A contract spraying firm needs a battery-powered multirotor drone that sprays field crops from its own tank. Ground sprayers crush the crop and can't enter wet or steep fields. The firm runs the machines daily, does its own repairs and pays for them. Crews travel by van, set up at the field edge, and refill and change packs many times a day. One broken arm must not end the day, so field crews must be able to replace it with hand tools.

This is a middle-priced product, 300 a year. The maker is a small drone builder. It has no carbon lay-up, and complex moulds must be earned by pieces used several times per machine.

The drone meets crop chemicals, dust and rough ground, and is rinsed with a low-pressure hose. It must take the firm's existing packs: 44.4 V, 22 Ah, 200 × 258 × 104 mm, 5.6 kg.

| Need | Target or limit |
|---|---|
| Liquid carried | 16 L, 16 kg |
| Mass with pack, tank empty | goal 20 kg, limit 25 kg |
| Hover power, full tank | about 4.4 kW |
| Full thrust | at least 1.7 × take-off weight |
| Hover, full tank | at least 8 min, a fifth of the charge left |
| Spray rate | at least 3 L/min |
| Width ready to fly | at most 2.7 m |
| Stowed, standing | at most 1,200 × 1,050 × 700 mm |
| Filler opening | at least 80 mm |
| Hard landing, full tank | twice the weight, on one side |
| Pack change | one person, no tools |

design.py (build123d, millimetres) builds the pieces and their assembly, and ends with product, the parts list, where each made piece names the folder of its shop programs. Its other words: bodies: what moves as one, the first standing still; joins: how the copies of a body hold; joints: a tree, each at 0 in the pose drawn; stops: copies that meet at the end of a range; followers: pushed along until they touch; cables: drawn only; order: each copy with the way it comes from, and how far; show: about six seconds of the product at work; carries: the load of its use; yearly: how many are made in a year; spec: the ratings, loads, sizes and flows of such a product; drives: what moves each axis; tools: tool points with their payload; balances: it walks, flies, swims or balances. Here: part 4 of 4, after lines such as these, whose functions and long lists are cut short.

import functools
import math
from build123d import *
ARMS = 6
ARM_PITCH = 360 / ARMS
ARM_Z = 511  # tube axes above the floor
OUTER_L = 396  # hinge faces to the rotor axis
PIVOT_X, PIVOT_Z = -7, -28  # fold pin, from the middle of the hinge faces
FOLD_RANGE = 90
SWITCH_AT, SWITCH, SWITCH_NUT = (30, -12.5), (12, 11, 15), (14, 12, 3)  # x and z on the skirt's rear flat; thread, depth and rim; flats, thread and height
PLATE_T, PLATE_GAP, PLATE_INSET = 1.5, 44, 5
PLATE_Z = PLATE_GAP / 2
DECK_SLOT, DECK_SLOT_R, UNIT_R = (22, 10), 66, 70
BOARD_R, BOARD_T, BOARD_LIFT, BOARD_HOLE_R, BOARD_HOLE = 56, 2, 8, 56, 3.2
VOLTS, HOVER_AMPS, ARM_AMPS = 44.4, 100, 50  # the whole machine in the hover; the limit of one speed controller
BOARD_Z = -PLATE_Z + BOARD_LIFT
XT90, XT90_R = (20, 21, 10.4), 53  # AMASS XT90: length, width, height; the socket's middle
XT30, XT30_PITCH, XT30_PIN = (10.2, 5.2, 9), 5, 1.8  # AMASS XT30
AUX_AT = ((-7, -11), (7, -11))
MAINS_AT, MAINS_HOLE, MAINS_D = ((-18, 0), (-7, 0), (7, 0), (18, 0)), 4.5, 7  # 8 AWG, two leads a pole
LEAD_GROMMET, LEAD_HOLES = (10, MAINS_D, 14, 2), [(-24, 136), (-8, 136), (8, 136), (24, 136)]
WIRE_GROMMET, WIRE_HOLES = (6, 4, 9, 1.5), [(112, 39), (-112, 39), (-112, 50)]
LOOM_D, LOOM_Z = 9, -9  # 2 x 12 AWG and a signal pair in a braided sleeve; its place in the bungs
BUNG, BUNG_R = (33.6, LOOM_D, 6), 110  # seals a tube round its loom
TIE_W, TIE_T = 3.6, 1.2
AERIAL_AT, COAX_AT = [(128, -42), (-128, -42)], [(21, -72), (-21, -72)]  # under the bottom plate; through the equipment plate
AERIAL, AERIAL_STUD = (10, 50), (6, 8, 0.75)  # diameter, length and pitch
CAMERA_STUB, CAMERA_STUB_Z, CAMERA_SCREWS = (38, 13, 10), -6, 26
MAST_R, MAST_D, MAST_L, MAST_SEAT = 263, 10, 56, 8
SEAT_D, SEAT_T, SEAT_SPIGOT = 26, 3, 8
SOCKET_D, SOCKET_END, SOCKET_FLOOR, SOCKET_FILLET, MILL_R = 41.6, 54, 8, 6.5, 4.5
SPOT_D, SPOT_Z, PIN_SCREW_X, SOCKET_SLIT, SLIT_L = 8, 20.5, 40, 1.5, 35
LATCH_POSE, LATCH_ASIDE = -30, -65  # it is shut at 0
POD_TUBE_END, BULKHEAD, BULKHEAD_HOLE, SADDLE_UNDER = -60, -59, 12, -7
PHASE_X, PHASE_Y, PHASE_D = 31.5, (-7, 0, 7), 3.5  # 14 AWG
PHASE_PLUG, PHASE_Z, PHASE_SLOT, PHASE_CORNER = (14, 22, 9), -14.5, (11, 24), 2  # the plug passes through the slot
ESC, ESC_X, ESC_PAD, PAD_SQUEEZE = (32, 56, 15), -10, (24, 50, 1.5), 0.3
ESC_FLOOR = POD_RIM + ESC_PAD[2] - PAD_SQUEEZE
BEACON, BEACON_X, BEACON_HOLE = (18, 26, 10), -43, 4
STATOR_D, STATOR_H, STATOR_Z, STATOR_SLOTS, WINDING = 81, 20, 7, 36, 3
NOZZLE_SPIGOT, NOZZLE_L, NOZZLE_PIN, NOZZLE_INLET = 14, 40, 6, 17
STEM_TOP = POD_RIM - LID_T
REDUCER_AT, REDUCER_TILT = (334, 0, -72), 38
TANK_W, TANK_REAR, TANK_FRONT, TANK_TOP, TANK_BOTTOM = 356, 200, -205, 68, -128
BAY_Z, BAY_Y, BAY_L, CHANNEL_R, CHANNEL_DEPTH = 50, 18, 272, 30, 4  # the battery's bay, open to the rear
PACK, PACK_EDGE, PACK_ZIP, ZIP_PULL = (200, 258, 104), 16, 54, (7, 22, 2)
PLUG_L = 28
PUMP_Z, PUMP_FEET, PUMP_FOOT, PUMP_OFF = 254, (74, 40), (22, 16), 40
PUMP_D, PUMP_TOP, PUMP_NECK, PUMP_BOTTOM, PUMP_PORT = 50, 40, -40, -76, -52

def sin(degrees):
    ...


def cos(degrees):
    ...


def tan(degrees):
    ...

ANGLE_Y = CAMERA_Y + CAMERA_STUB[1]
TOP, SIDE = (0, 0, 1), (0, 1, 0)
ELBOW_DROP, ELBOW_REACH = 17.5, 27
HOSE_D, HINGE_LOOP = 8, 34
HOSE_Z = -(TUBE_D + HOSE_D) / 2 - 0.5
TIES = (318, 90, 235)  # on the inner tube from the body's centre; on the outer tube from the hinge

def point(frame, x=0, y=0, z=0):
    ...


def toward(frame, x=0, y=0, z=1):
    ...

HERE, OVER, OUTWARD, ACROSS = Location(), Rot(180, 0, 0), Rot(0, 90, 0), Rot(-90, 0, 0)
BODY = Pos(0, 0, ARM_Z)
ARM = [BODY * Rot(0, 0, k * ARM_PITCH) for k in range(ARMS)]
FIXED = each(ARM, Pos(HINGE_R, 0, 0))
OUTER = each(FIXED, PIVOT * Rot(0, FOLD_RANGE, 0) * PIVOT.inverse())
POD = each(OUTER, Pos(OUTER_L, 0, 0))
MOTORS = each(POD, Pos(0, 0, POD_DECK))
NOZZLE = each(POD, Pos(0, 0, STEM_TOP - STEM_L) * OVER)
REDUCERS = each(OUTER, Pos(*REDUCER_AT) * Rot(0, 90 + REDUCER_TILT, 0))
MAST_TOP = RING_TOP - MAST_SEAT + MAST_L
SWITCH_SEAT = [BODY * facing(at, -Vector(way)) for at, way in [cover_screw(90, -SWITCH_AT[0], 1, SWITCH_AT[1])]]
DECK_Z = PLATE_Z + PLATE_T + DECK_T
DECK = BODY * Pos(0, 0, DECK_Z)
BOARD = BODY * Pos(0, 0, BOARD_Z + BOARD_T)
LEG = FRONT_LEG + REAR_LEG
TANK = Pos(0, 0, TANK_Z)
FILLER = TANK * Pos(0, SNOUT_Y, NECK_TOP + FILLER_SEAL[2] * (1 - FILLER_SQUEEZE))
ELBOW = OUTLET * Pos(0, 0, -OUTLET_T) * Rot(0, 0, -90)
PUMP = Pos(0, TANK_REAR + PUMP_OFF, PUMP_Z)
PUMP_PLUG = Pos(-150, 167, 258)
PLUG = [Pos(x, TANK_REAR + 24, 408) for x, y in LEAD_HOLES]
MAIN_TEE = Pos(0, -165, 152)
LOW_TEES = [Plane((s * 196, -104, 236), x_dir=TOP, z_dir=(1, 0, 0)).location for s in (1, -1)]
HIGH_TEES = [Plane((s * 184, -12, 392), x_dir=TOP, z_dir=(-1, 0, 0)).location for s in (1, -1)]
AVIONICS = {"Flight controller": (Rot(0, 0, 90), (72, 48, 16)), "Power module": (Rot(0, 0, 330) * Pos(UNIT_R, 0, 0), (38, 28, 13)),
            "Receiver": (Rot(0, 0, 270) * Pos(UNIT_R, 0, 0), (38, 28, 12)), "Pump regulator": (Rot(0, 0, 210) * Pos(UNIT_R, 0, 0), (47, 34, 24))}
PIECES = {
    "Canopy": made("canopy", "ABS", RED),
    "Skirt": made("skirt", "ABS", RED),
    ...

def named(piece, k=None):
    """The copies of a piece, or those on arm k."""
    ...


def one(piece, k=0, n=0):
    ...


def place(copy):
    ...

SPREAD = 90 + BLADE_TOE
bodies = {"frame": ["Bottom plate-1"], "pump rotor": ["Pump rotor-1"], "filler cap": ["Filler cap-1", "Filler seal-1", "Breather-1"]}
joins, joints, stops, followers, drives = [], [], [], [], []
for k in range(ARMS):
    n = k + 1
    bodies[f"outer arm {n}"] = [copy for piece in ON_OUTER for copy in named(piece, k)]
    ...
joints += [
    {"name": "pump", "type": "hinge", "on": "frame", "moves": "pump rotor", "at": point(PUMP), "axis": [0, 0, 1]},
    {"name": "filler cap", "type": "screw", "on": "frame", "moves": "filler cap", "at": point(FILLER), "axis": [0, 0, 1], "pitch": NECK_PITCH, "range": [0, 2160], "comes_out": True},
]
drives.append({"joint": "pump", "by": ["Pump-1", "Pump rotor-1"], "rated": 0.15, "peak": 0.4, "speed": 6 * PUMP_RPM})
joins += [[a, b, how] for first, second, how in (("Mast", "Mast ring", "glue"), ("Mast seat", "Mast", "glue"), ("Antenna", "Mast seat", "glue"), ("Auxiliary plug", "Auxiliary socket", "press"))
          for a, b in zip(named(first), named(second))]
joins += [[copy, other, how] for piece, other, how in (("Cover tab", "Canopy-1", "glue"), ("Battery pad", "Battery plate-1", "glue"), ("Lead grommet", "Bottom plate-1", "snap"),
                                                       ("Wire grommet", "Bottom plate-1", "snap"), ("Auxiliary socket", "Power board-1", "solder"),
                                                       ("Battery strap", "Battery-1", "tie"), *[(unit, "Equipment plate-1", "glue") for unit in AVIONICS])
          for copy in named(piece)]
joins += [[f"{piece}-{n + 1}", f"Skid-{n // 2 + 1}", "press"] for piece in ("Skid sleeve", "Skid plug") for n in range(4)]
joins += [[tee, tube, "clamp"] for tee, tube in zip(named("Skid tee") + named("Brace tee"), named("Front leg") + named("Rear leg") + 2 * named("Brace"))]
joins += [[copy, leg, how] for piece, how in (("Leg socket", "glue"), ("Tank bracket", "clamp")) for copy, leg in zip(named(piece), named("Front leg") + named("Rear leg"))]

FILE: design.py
joins += [["Mast ring-1", "Inner tube-1", "clamp"], ["Mast ring-2", "Inner tube-4", "clamp"], ["Filler seal-1", "Filler cap-1", "press"], ["Breather-1", "Filler cap-1", "snap"],
          ["Filler neck-1", "Tank-1", "weld"], ["Outlet neck-1", "Tank-1", "weld"]]


def bent(d, corners, body="frame"):
    """Stations of a cable that runs straight from corner to corner, and bends at each."""
    p = [Vector(*corner) for corner in corners]
    ways = [(b - a).normalized() for a, b in zip(p, p[1:])]
    stations = [(p[0], ways[0])]
    for at, before, after in zip(p[1:], ways, ways[1:]):
        lead = max(BEND * d * tan(before.get_angle(after) / 2), 1.5 * d)
        stations += [(at - before * lead, before), (at + after * lead, after)]
    stations.append((p[-1], ways[-1]))
    stations = [a for a, b in zip(stations, stations[1:]) if (b[0] - a[0]).dot(a[1]) > d / 2 or a is stations[0]] + stations[-1:]
    return [[body, [round(v, 2) for v in at], [round(v, 4) for v in way]] for at, way in stations]


def along(body, frame, *places):
    """Stations of a cable that runs along the frame's x."""
    return [[body, point(frame, *at), toward(frame, 1, 0, 0)] for at in places]


def coiled(body, frame, start):
    """Stations of the loom's slack: loose turns along a tube's wall, from its underside."""
    quarter, wall = SLACK_PITCH / 4, -LOOM_Z
    return [[body, point(frame, start + n * quarter, wall * sin(90 * n), -wall * cos(90 * n)), toward(frame, quarter, math.pi / 2 * wall * cos(90 * n), math.pi / 2 * wall * sin(90 * n))]
            for n in range(1, 4 * SLACK_TURNS)]


def on(frame, *places):
    return [point(frame, *at) for at in places]


def lead(d, finish, *corners, body="frame"):
    return {"d": d, "finish": finish, "through": bent(d, corners, body)}


def through_deck(k, side, low, unit):
    """Corners of a lead that rises through slot k of the equipment plate, and ends on the near side of a unit."""
    at, size = AVIONICS[unit]
    end = on(DECK * at, (UNIT_PORT, -math.copysign(size[1] / 2, side), UNIT_PLUG))
    return on(ARM[k], (DECK_SLOT_R, side, low), (DECK_SLOT_R, side, DECK_Z + UNIT_PLUG)) + end


def on_controller(bearing, y=0):
    """Where a lead from that bearing meets the flight controller."""
    length, width, height = AVIONICS["Flight controller"][1]
    reach = min(width / 2 / max(abs(cos(bearing)), 0.01), length / 2 / max(abs(sin(bearing)), 0.01))
    return point(DECK * Rot(0, 0, bearing), reach, y, UNIT_PLUG)


# Electrics
# 44.4 V rail: 12S 22 Ah battery (550 A, with a 300 A fuse inside), two AS150 pairs and two 8 AWG leads in each pole (300 A), coated power board; 100 A in the hover, 270 A at full thrust.
#   The plugs are the main switch.
#   Motors 1 to 6: an 80 A fuse and an XT90 socket on the board, arm loom (2 x 12 AWG and the signal pair), XT90 plug, speed controller in the pod, three-pole plug, three 14 AWG wires.
#     At each end of the loom the signal pair leaves the XT90's hood on a lead of its own: to the flight controller, and to the speed controller's throttle input.
#     Each controller is set to draw 50 A at most from the rail; the motor's 68 A flow only in its phases, while it runs up.
#   Power module and pump regulator: an XT30 socket behind a 5 A fuse each, 2 x 22 AWG, 1 A and 1.6 A.
# 12 V 6 A rail: pump regulator to the pump, 2 x 18 AWG with an XT30 plug, 5 A; the flight controller sets it by a pulse lead.
# 12 V 2 A rail: power module to the camera with its lamps, 2 x 26 AWG; the camera's video lead goes to the receiver.
# 5 V 3 A rail: power module to the flight controller, and from there to the receiver and both antennas. Two aerials under the body feed the receiver.
#   Navigation lamps: 5 V from each speed controller. The transmitter's kill switch stops all six motors; a lost link starts a landing.
#   Stop switch: to the flight controller, which locks the motors until the button is held for two seconds, and ignores it while they turn.
# The cores of a lead are drawn as one cable, and the small plugs on the bought units are left out
BEND, UNIT_PORT, UNIT_PLUG, SLOT_SIDE = 3.15, -8, 10, 7
FEED_D, DROP_D = 12, 6
SLACK_TURNS, SLACK_PITCH, SLACK_AT = 2, 100, (140, 70)  # 60 mm spare; the turns close up by 42 mm more when the arm is raised
LOOM, WIRE, HOSE = "#2b1416 rubber", "black rubber", "#c9ded6 rubber"
PLUG_Z = BOARD_Z + BOARD_T + XT90[2] / 2
ESC_END, LAMP_LEAD_Z = ESC_X - ESC[0] / 2, ESC_FLOOR + 4
ESC_PORT, CAMERA_PORT = -19, 1.4  # the small leads' places across the speed controller and the camera
cables, arm_hoses = [], []
for k in range(ARMS):
    outer, loom_end = f"outer arm {k + 1}", XT90_R + 1.5 * XT90[0]
    inner_run = along("frame", ARM[k], (loom_end, 0, PLUG_Z), (BUNG_R - TIE_W, 0, LOOM_Z), (BUNG_R + BUNG[2], 0, LOOM_Z)) + coiled("frame", ARM[k], SLACK_AT[0])
    outer_run = coiled(outer, OUTER[k], SLACK_AT[1]) + along(outer, POD[k], (BULKHEAD - BUNG[2] - 30, 0, LOOM_Z), (BULKHEAD - BUNG[2], 0, LOOM_Z), (ESC_END - XT90[0], 0, LOOM_Z))
    over_hinge = along("frame", FIXED[k], (-PIN_SCREW_X, 0, 0), (-SOCKET_FLOOR, 0, 0)) + along(outer, OUTER[k], (SOCKET_FLOOR, 0, 0), (PIN_SCREW_X, 0, 0))
    cables.append({"d": LOOM_D, "finish": LOOM, "through": inner_run + over_hinge + outer_run})
    cables += [lead(PHASE_D, WIRE, *on(POD[k], (ESC_END + ESC[0] + PHASE_PLUG[0], y, PHASE_Z), (PHASE_X, y, PHASE_Z)), point(MOTORS[k], PHASE_X, y, STATOR_Z - WINDING), body=outer) for y in PHASE_Y]
    loop = [(x, y, LAMP_LEAD_Z) for x, y in ((ESC_END, ESC_PORT), (ESC_END - 6, ESC_PORT), (ESC_END - 6, 14), (BEACON_X, 14), (BEACON_X, 0))]  # long enough to open the lid
    cables.append(lead(1.5, WIRE, *on(POD[k], *loop, (BEACON_X, 0, STEM_TOP)), body=outer))
    cables.append(lead(2, WIRE, *on(ARM[k], (loom_end - 2, 0, PLUG_Z + XT90[2] / 2), (loom_end - 2, 0, 6), (DECK_SLOT_R, 0, 13), (DECK_SLOT_R, 0, DECK_Z + UNIT_PLUG)), on_controller(k * ARM_PITCH)))
    plug_back = ESC_END - XT90[0] + 2
    cables.append(lead(2, WIRE, *on(POD[k], (plug_back, -XT90[1] / 2, LOOM_Z), (plug_back, ESC_PORT, LOOM_Z), (ESC_END, ESC_PORT, LOOM_Z)), body=outer))
    cables.append(lead(DROP_D, HOSE, point(REDUCERS[k], z=6), point(REDUCERS[k], z=(OUTER_L - NOZZLE_INLET - REDUCER_AT[0]) / cos(REDUCER_TILT)), point(NOZZLE[k], -NOZZLE_INLET, 0, 10), body=outer))
    beside = HINGE_LOOP if k in (0, 2, 5) else -HINGE_LOOP
    arm_hoses.append(along("frame", FIXED[k], (PIVOT_X - 30, beside, PIVOT_Z / 2)) + along(outer, OUTER[k], (PIVOT_X + 30, beside, PIVOT_Z / 2), (TIES[1] - 4, 0, HOSE_Z))
                     + bent(HOSE_D, [*on(OUTER[k], (TIES[1] + 40, 0, HOSE_Z), (REDUCER_AT[0] + (REDUCER_AT[2] - HOSE_Z) / tan(REDUCER_TILT), 0, HOSE_Z)), point(REDUCERS[k], z=-6)], outer))
for (x, y), hole, plug in zip(MAINS_AT, LEAD_HOLES, PLUG):
    (plug_x, plug_y, plug_z), colour = plug.position, WIRE if x > 0 else "#d8343c rubber"
    cables.append(lead(MAINS_D, colour, point(BOARD, x, y), *on(BODY, (x, y, 11), (*hole, 11), (*hole, -45)), (plug_x, plug_y, ARM_Z - 45), (plug_x, plug_y, plug_z + PLUG_L)))
    nest = (LEAD_HOLES[-1][0] - abs(plug_x)) / 2  # the inner leads loop round the outer ones
    low, wide = plug_z - PLUG_L - 23, math.copysign(70 + nest, x)
    cables.append(lead(MAINS_D, colour, (plug_x, plug_y, plug_z - PLUG_L), (plug_x, plug_y, low - nest), (wide, plug_y, low - nest), (wide, plug_y, low + 46), (wide, BAY_Y + PACK[1] / 2, low + 46)))
for (x, y), hole in zip(AERIAL_AT, COAX_AT):
    port = math.copysign(AVIONICS["Receiver"][1][1] / 2, x), hole[1], DECK_Z + UNIT_PLUG
    cables.append(lead(1.5, WIRE, *on(BODY, (x, y, AERIAL_STUD[1] - PLATE_Z - PLATE_T), (x, y, 17), (*hole, 17), (*hole, DECK_Z + UNIT_PLUG), port)))
for (x, y), k, side, unit in zip(AUX_AT, (4, 5), (-SLOT_SIDE, SLOT_SIDE), ("Pump regulator", "Power module")):
    cables.append(lead(3, WIRE, point(BOARD, x, y, 2 * XT30[2]), point(BODY, x, y, 16), *through_deck(k, side, 15, unit)))
for unit in ("Power module", "Receiver", "Pump regulator"):
    at, size = AVIONICS[unit]
    cables.append(lead(3, WIRE, point(DECK * at, -size[0] / 2, 0, UNIT_PLUG), on_controller(at.orientation.Z)))
cables.append(lead(3, WIRE, *on(BODY, (-CAMERA_PORT, ANGLE_Y, CAMERA_STUB_Z), (-CAMERA_PORT, -95, CAMERA_STUB_Z)), *through_deck(4, SLOT_SIDE, 4, "Receiver")))

(at, size), slot = AVIONICS["Power module"], (DECK_SLOT_R - 3, SLOT_SIDE / 2)
cables.append(lead(2, WIRE, *on(BODY, (CAMERA_PORT, ANGLE_Y, CAMERA_STUB_Z), (CAMERA_PORT, -100, CAMERA_STUB_Z)), *on(ARM[5], (*slot, 4), (*slot, DECK_Z + UNIT_PLUG)),
                   point(DECK * at, UNIT_PORT - 6, -size[1] / 2, UNIT_PLUG)))
for k, s, (x, y) in zip((0, 3), (1, -1), WIRE_HOLES):
    cables.append(lead(3, WIRE, *on(BODY, (s * MAST_R, 17, MAST_TOP + SEAT_T), (s * MAST_R, 17, 50), (s * (MAST_R - 12), 26, 0), (s * 200, 34, -48), (x, y, -44), (x, y, -4)),
                       *on(ARM[k], (DECK_SLOT_R, s * SLOT_SIDE, 8), (DECK_SLOT_R, s * SLOT_SIDE, DECK_Z + UNIT_PLUG)), on_controller(k * ARM_PITCH, s * SLOT_SIDE)))
x, y = WIRE_HOLES[2]
behind = 3 - PUMP_OFF  # between the pump and the tank
cables.append(lead(4, WIRE, *on(PUMP, (0, 0, PUMP_TOP + 3), (0, 0, 62), (0, behind, 62), (0, behind, -38), (-100, behind, -66)), *on(PUMP_PLUG, (0, 0, -44), (0, 0, -XT30[2]))))
cables.append(lead(4, WIRE, *on(PUMP_PLUG, (0, 0, XT30[2]), (0, 0, 70)), (x - 8, 130, 420), *on(BODY, (x, y, -60), (x, y, 8)), *through_deck(3, SLOT_SIDE, 8, "Pump regulator")))
# The stop switch's lead passes under the battery leads
cables.append(lead(2, WIRE, point(SWITCH_SEAT[0], z=-SWITCH[1]), *on(BODY, (SWITCH_AT[0], 126, -12), (20, 104, -12)), *on(ARM[1], (DECK_SLOT_R, SLOT_SIDE, 4), (DECK_SLOT_R, SLOT_SIDE, DECK_Z + UNIT_PLUG)),
                   point(DECK, 14, AVIONICS["Flight controller"][1][0] / 2, UNIT_PLUG)))

# Spray line: tank, strainer, pump, five tees, and a hose under each arm to its nozzle. Six 015 nozzles pass 3.5 L/min at 3 bar.
FEED_X = 120
PUMP_SIDES = [on(PUMP, (s * FEED_X, 0, PUMP_PORT), (s * 36, 0, PUMP_PORT)) for s in (1, -1)]
cables.append(lead(FEED_D, HOSE, *on(ELBOW, (0, 8, -ELBOW_DROP), (0, FEED_X - 30, -ELBOW_DROP)), *PUMP_SIDES[0]))
cables.append(lead(FEED_D, HOSE, *on(MAIN_TEE, (0, 6, 0), (0, 80, 0), (10 - FEED_X, 110, 4)), *PUMP_SIDES[1]))
for s, low, high, (front, side, rear) in zip((1, -1), LOW_TEES, HIGH_TEES, ((5, 0, 1), (4, 3, 2))):
    cables.append(lead(HOSE_D, HOSE, *on(MAIN_TEE, (s * 6, 0, 0), (s * 90, 0, 0)), *on(low, (-60, 0, 0), (-6, 0, 0))))
    cables.append(lead(HOSE_D, HOSE, *on(low, (6, 0, 0), (74, 0, 0)), (s * 215, -60, 340), *on(high, (-48, 0, 0), (-6, 0, 0))))
    for k, start in ((front, on(low, (0, 6, 0), (0, 70, 0)) + on(ARM[front], (240, 0, -110))), (side, on(high, (6, 0, 0), (56, 0, 0))), (rear, on(high, (0, 6, 0), (0, 110, 0)))):
        rise = on(ARM[k], (TIES[0] - (40 if k == front else 20), 0, HOSE_Z), (TIES[0] + 4, 0, HOSE_Z))
        cables.append({"d": HOSE_D, "finish": HOSE, "through": bent(HOSE_D, start + rise) + arm_hoses[k]})


def put(copies, travel, way=TOP, frame=None):
    """Steps that bring copies in from a way of their own axes, or of a frame's; those from one side share a step."""
    steps = {}
    for copy in copies:
        steps.setdefault(tuple(v + 0 for v in toward(frame or place(copy), *way)), []).append(copy)
    return [{"put": batch, "from": list(side), "travel": travel} for side, batch in steps.items()]


def led(copy, frame, *moves):
    """A step that brings a copy in round corners; the moves are the frame's, from its place outward."""
    return [{"put": [copy], "path": [point(Location(frame.position).inverse() * frame, *move) for move in moves]}]


def first(*copies):
    return [{"put": list(copies)}]


def group(name, steps, travel, way=TOP, frame=HERE):
    return [{"group": name, "steps": steps}, *put([f"@{name}"], travel, way, frame)]


def tied(copies):
    return [{"put": [copy], "in_place": "tied"} for copy in copies]


UNDER, OUT, IN = (0, 0, -1), (1, 0, 0), (-1, 0, 0)


def motor_steps(k):
    def fit(piece, travel, way=TOP):
        return put(named(piece, k), travel, way, POD[k])

    low, high = ([one("Bearing outer ring", k, n), one("Bearing inner ring", k, n)] for n in (0, 1))
    rotor = first(one("Bell", k)) + fit("Shaft", 45) + fit("Magnet ring", 35, UNDER)
    # the lower inner ring stands on a sleeve while the shaft is pressed in
    return (first(one("Motor base", k)) + fit("Stator pin", 15) + fit("Stator", 30) + put(high, 35, UNDER, POD[k]) + fit("Bearing spacer", 30, UNDER) + fit("Inner spacer", 30, UNDER)
            + put(low, 15, UNDER, POD[k]) + fit("Bore circlip", 10, UNDER) + group(f"rotor {k + 1}", rotor, 40, TOP, POD[k]) + fit("Support washer", 10, UNDER) + fit("Shaft circlip", 10, UNDER))


def outer_arm_steps(k):
    def fit(piece, travel, way=TOP, frame=None):
        return put(named(piece, k), travel, way, frame)

    nozzle = first(one("Nozzle body", k), one("Nozzle cap", k), one("Nozzle tip", k))
    lid = (first(one("Pod lid", k)) + fit("Thermal pad", 10) + fit("Navigation lamp", 10) + fit("Stem boot", 10) + fit("Boot screw", 15) + fit("Stem", 70, OUT)
           + group(f"nozzle {k + 1}", nozzle, 25, TOP, NOZZLE[k]) + fit("Nozzle screw", 10))
    pod = (first(one("Pod", k)) + group(f"motor {k + 1}", motor_steps(k), 30, TOP, POD[k]) + fit("Motor screw", 30) + fit("Phase seal", 25, UNDER) + fit("Speed controller", 25, UNDER)
           + fit("Controller screw", 20) + fit("Motor plug", 7, OUT))
    propeller = fit("Hub", 10) + fit("Hub screw", 20)
    for blade, bush, letter in zip(named("Blade", k), named("Blade bush", k), "ab"):
        propeller += group(f"blade {k + 1}{letter}", first(blade) + put([bush], 15), 20, TOP, POD[k])
    propeller += fit("Blade spring washer", 10, UNDER) + fit("Bridge", 10) + fit("Bridge screw", 15) + fit("Blade bolt", 30)
    return (first(one("Moving half", k)) + fit("Fold bush", 15) + fit("Outer tube", 55, OUT) + fit("Moving retaining screw", 10) + fit("Moving clamp screw", 20)
            + fit("Outer bung", 15) + group(f"pod {k + 1}", pod, 50, UNDER, POD[k]) + fit("Pod cap", 30) + fit("Pod clamp screw", 20) + fit("Pod retaining screw", 10)
            + led(one("Loom plug", k), POD[k], (-7, 0, 0), (0, 0, -25)) + tied(named("Outer loom tie", k)) + group(f"lid {k + 1}", lid, 20, UNDER, POD[k]) + fit("Lid screw", 15) + propeller)


def arm_steps(k):
    def fit(piece, travel, way=TOP, frame=None):
        return put(named(piece, k), travel, way, frame)

    steps = first(one("Inner tube", k)) + fit("Inner bung", 30, UNDER) + tied(named("Inner loom tie", k)) + fit("Arm grommet", 90, UNDER)
    if k % 3 == 0:
        ring, screw, mast, seat, antenna = ([f"{piece}-{k // 3 + 1}"] for piece in ("Mast ring", "Ring screw", "Mast", "Mast seat", "Antenna"))
        steps += put(ring, 165) + put(screw, 20) + put(mast, 15, IN) + put(seat, 15) + put(antenna, 10)
    return (steps + fit("Fixed half", 55, OUT) + fit("Fixed retaining screw", 10) + fit("Fixed clamp screw", 20) + fit("Hinge seal", 10)
            + group(f"outer arm {k + 1}", outer_arm_steps(k), 30, UNDER, FIXED[k]) + fit("Fold pin", 55) + fit("Pin nut", 15)
            + fit("Latch pin", 10) + fit("Latch washer", 10) + fit("Latch", 20) + fit("Latch screw", 25) + put([one("Detent body", k), one("Detent ball", k)], 15, UNDER))


def fit_all(piece, travel, way=TOP, frame=None):
    return put(named(piece), travel, way, frame)


def leg_steps(n):
    """Leg n with its tees, bracket and socket; the front legs come first."""
    leg, tee = (named("Front leg") + named("Rear leg"))[n], f"Skid tee-{n + 1}"
    steps = first(leg) + put([f"Tank bracket-{n + 1}"], 190, TOP, LEG[n]) + put([f"Leg socket-{n + 1}"], 35) + put([f"Cross bolt-{2 * n + 1}", f"Cross bolt-{2 * n + 2}"], 35)
    if n < 2:
        steps += put([f"Brace tee-{n + 1}"], 135, UNDER, LEG[n]) + put([f"Tee bolt-{n + 5}"], 35) + put([f"Tee nut-{2 * n + 9}"], 10)
    return steps + put([tee], 40, UNDER, LEG[n]) + put([f"Tee clamp screw-{n + 1}"], 25) + put([f"Tee nut-{2 * n + 2}"], 10)


def side_steps(n):
    """A skid with its two legs."""
    steps = first(f"Skid-{n + 1}")
    for m, way in ((n, (0, -1, 0)), (n + 2, SIDE)):
        steps += group(f"leg {m + 1}", leg_steps(m), 220, way) + put([f"Tee bolt-{m + 1}"], 35) + put([f"Tee nut-{2 * m + 1}"], 10)
    ends = (2 * n + 1, 2 * n + 2)
    return steps + put([f"Skid sleeve-{m}" for m in ends], 150, IN) + put([f"Skid plug-{m}" for m in ends], 20)


gear = (first("Brace-1") + group("right gear", side_steps(0), 40, OUT) + group("left gear", side_steps(1), 40, IN)
        + put(["Tee bolt-7", "Tee bolt-8"], 35) + put(["Tee clamp screw-5", "Tee clamp screw-6"], 25) + put([f"Tee nut-{n}" for n in (10, 12, 13, 14)], 10))
outlet = first("Outlet cap-1") + fit_all("Strainer", 20) + fit_all("Outlet seal", 40) + fit_all("Outlet elbow", 15, UNDER)
# The tank leaves its mould with the inserts, whose flared feet are shut in its wall
tank = (first("Tank-1", *named("Tank insert")) + fit_all("Filler neck", 30) + fit_all("Outlet neck", 30) + group("outlet", outlet, 45, UNDER) + put(["Pump-1", "Pump rotor-1", *named("Pump union")], 20, SIDE, HERE)
        + fit_all("Pump screw", 30) + fit_all("Battery plate", 25) + fit_all("Battery plate screw", 20) + fit_all("Battery pad", 20))
order = (first("Bottom plate-1") + fit_all("Lead grommet", 10, UNDER) + fit_all("Wire grommet", 10, UNDER) + fit_all("Aerial", 15, UNDER) + fit_all("Aerial nut", 15)
         + fit_all("Camera bracket", 10) + fit_all("Board standoff", 10) + fit_all("Standoff screw", 10)
         + put(["Camera-1", *named("Camera lamp"), "Camera lens-1"], 25, (0, -1, 0), HERE) + fit_all("Camera screw", 15)
         + group("power board", first("Power board-1") + fit_all("Arm socket", 10) + fit_all("Auxiliary socket", 10), 30) + fit_all("Board screw", 15) + tied(named("Lead tie"))
         + fit_all("Depth stop", 10) + fit_all("Stop screw", 15) + put(named("Root clamp")[0::2], 30, UNDER) + put(named("Root clamp")[1::2], 30)
         + group("top plate", first("Top plate-1") + fit_all("Cover post", 10, UNDER) + fit_all("Leg post", 10, UNDER) + fit_all("Post screw", 15), 50) + fit_all("Root bolt", 60) + fit_all("Root nut", 15))
# The root nuts are only run on until each arm has been slid in to its depth stop and pinned; then they are tightened
for k in range(ARMS):
    order += group(f"arm {k + 1}", arm_steps(k), 80, OUT, ARM[k]) + put(named("Root retaining screw", k), 15)
    order += led(one("Arm plug", k), ARM[k], (7, 0, 0), (0, 0, 14), (-40, 0, 0), (0, 0, 45))
order += (fit_all("Auxiliary plug", 10) + fit_all("Equipment plate", 10) + fit_all("Equipment screw", 15)
          + put([f"{unit}-1" for unit in AVIONICS], 10) + fit_all("Skirt", 40) + fit_all("Stop switch", 20) + [{"put": ["Switch nut-1"], "path": [[10 * v for v in toward(place("Switch nut-1"))], [0, 0, 22], [0, 60, 0]]}] + group("landing gear", gear, 60, UNDER) + fit_all("Leg screw", 60)
          + [{"group": "tank", "steps": tank}, {"put": ["@tank"], "path": [[0, 0, -35], [0, 450, 0]]}] + fit_all("Tank screw", 70)
          + [{"put": ["Battery-1"], "from": list(SIDE), "travel": 320}] + tied(named("Battery strap"))
          + group("canopy", first("Canopy-1") + fit_all("Cover tab", 20, OUT), 60) + fit_all("Cover washer", 10) + fit_all("Cover screw", 15)
          + group("filler cap", first("Filler cap-1") + fit_all("Filler seal", 30) + fit_all("Breather", 15), 30))
# Tees, reducers and the plugs of battery and pump hang in their hoses and leads, which are drawn as cables. Looms and hoses are laid as their pieces go in
order += put(named("Hose tee")[0::2], 20, OUT, HERE) + put(named("Hose tee")[1::2], 20, IN, HERE) + fit_all("Feed tee", 20, UNDER) + fit_all("Hose reducer", 20, SIDE)
order += tied(named("Inner hose tie") + named("Outer hose tie")) + put(named("Red plug") + named("Black plug") + named("Pump plug"), 20, SIDE, HERE)

NUMBERS = range(1, ARMS + 1)
show = [
    {"move": {f"latch {n}": LATCH_ASIDE - LATCH_POSE for n in NUMBERS}, "seconds": 0.5},
    {"move": {f"fold {n}": FOLD_RANGE for n in NUMBERS}, "seconds": 1.5},
    {"move": {f"latch {n}": -LATCH_POSE for n in NUMBERS}, "seconds": 0.5},
    {"move": {f"blade {n}{letter}": SPREAD for n in NUMBERS for letter in "ab"}, "seconds": 1},
    {"light": True, "seconds": 0.3},
    {"move": {"pump": 1440, **{f"rotor {n}": 1440 if n % 2 else -1440 for n in NUMBERS}}, "seconds": 3, "steady": True},
]

product = {
    "name": "Six-rotor crop sprayer, 16 litres, with drop-down arms",
    "yearly": 300,
    "pieces": PIECES,
    "bodies": bodies,
    "joins": joins,
    "joints": joints,
    "stops": stops,
    "followers": followers,
    "drives": drives,
    "tools": [{"on": "Tank-1", "at": point(TANK, z=TANK_BOTTOM / 4), "payload_kg": 16}],
    "carries": [{"on": ["Tank-1"], "newtons": 160}],
    "balances": True,
    "cables": cables,
    "order": order,
    "show": show,
    "spec": {
        "grams": 20000,
        "volts": VOLTS,
        "watts": round(VOLTS * HOVER_AMPS, -2),
        "loads": [{"in": "Tank-1", "bar": 0.03}, {"in": "Filler cap-1", "bar": 0.03}],  # the breather leaves only the head of the liquid
        "flows": [{"of": "water", "bar": 0.03, "in": point(FILLER, z=-20), "out": point(ELBOW, 0, ELBOW_REACH, -ELBOW_DROP), "bore": 7}],
    },
}
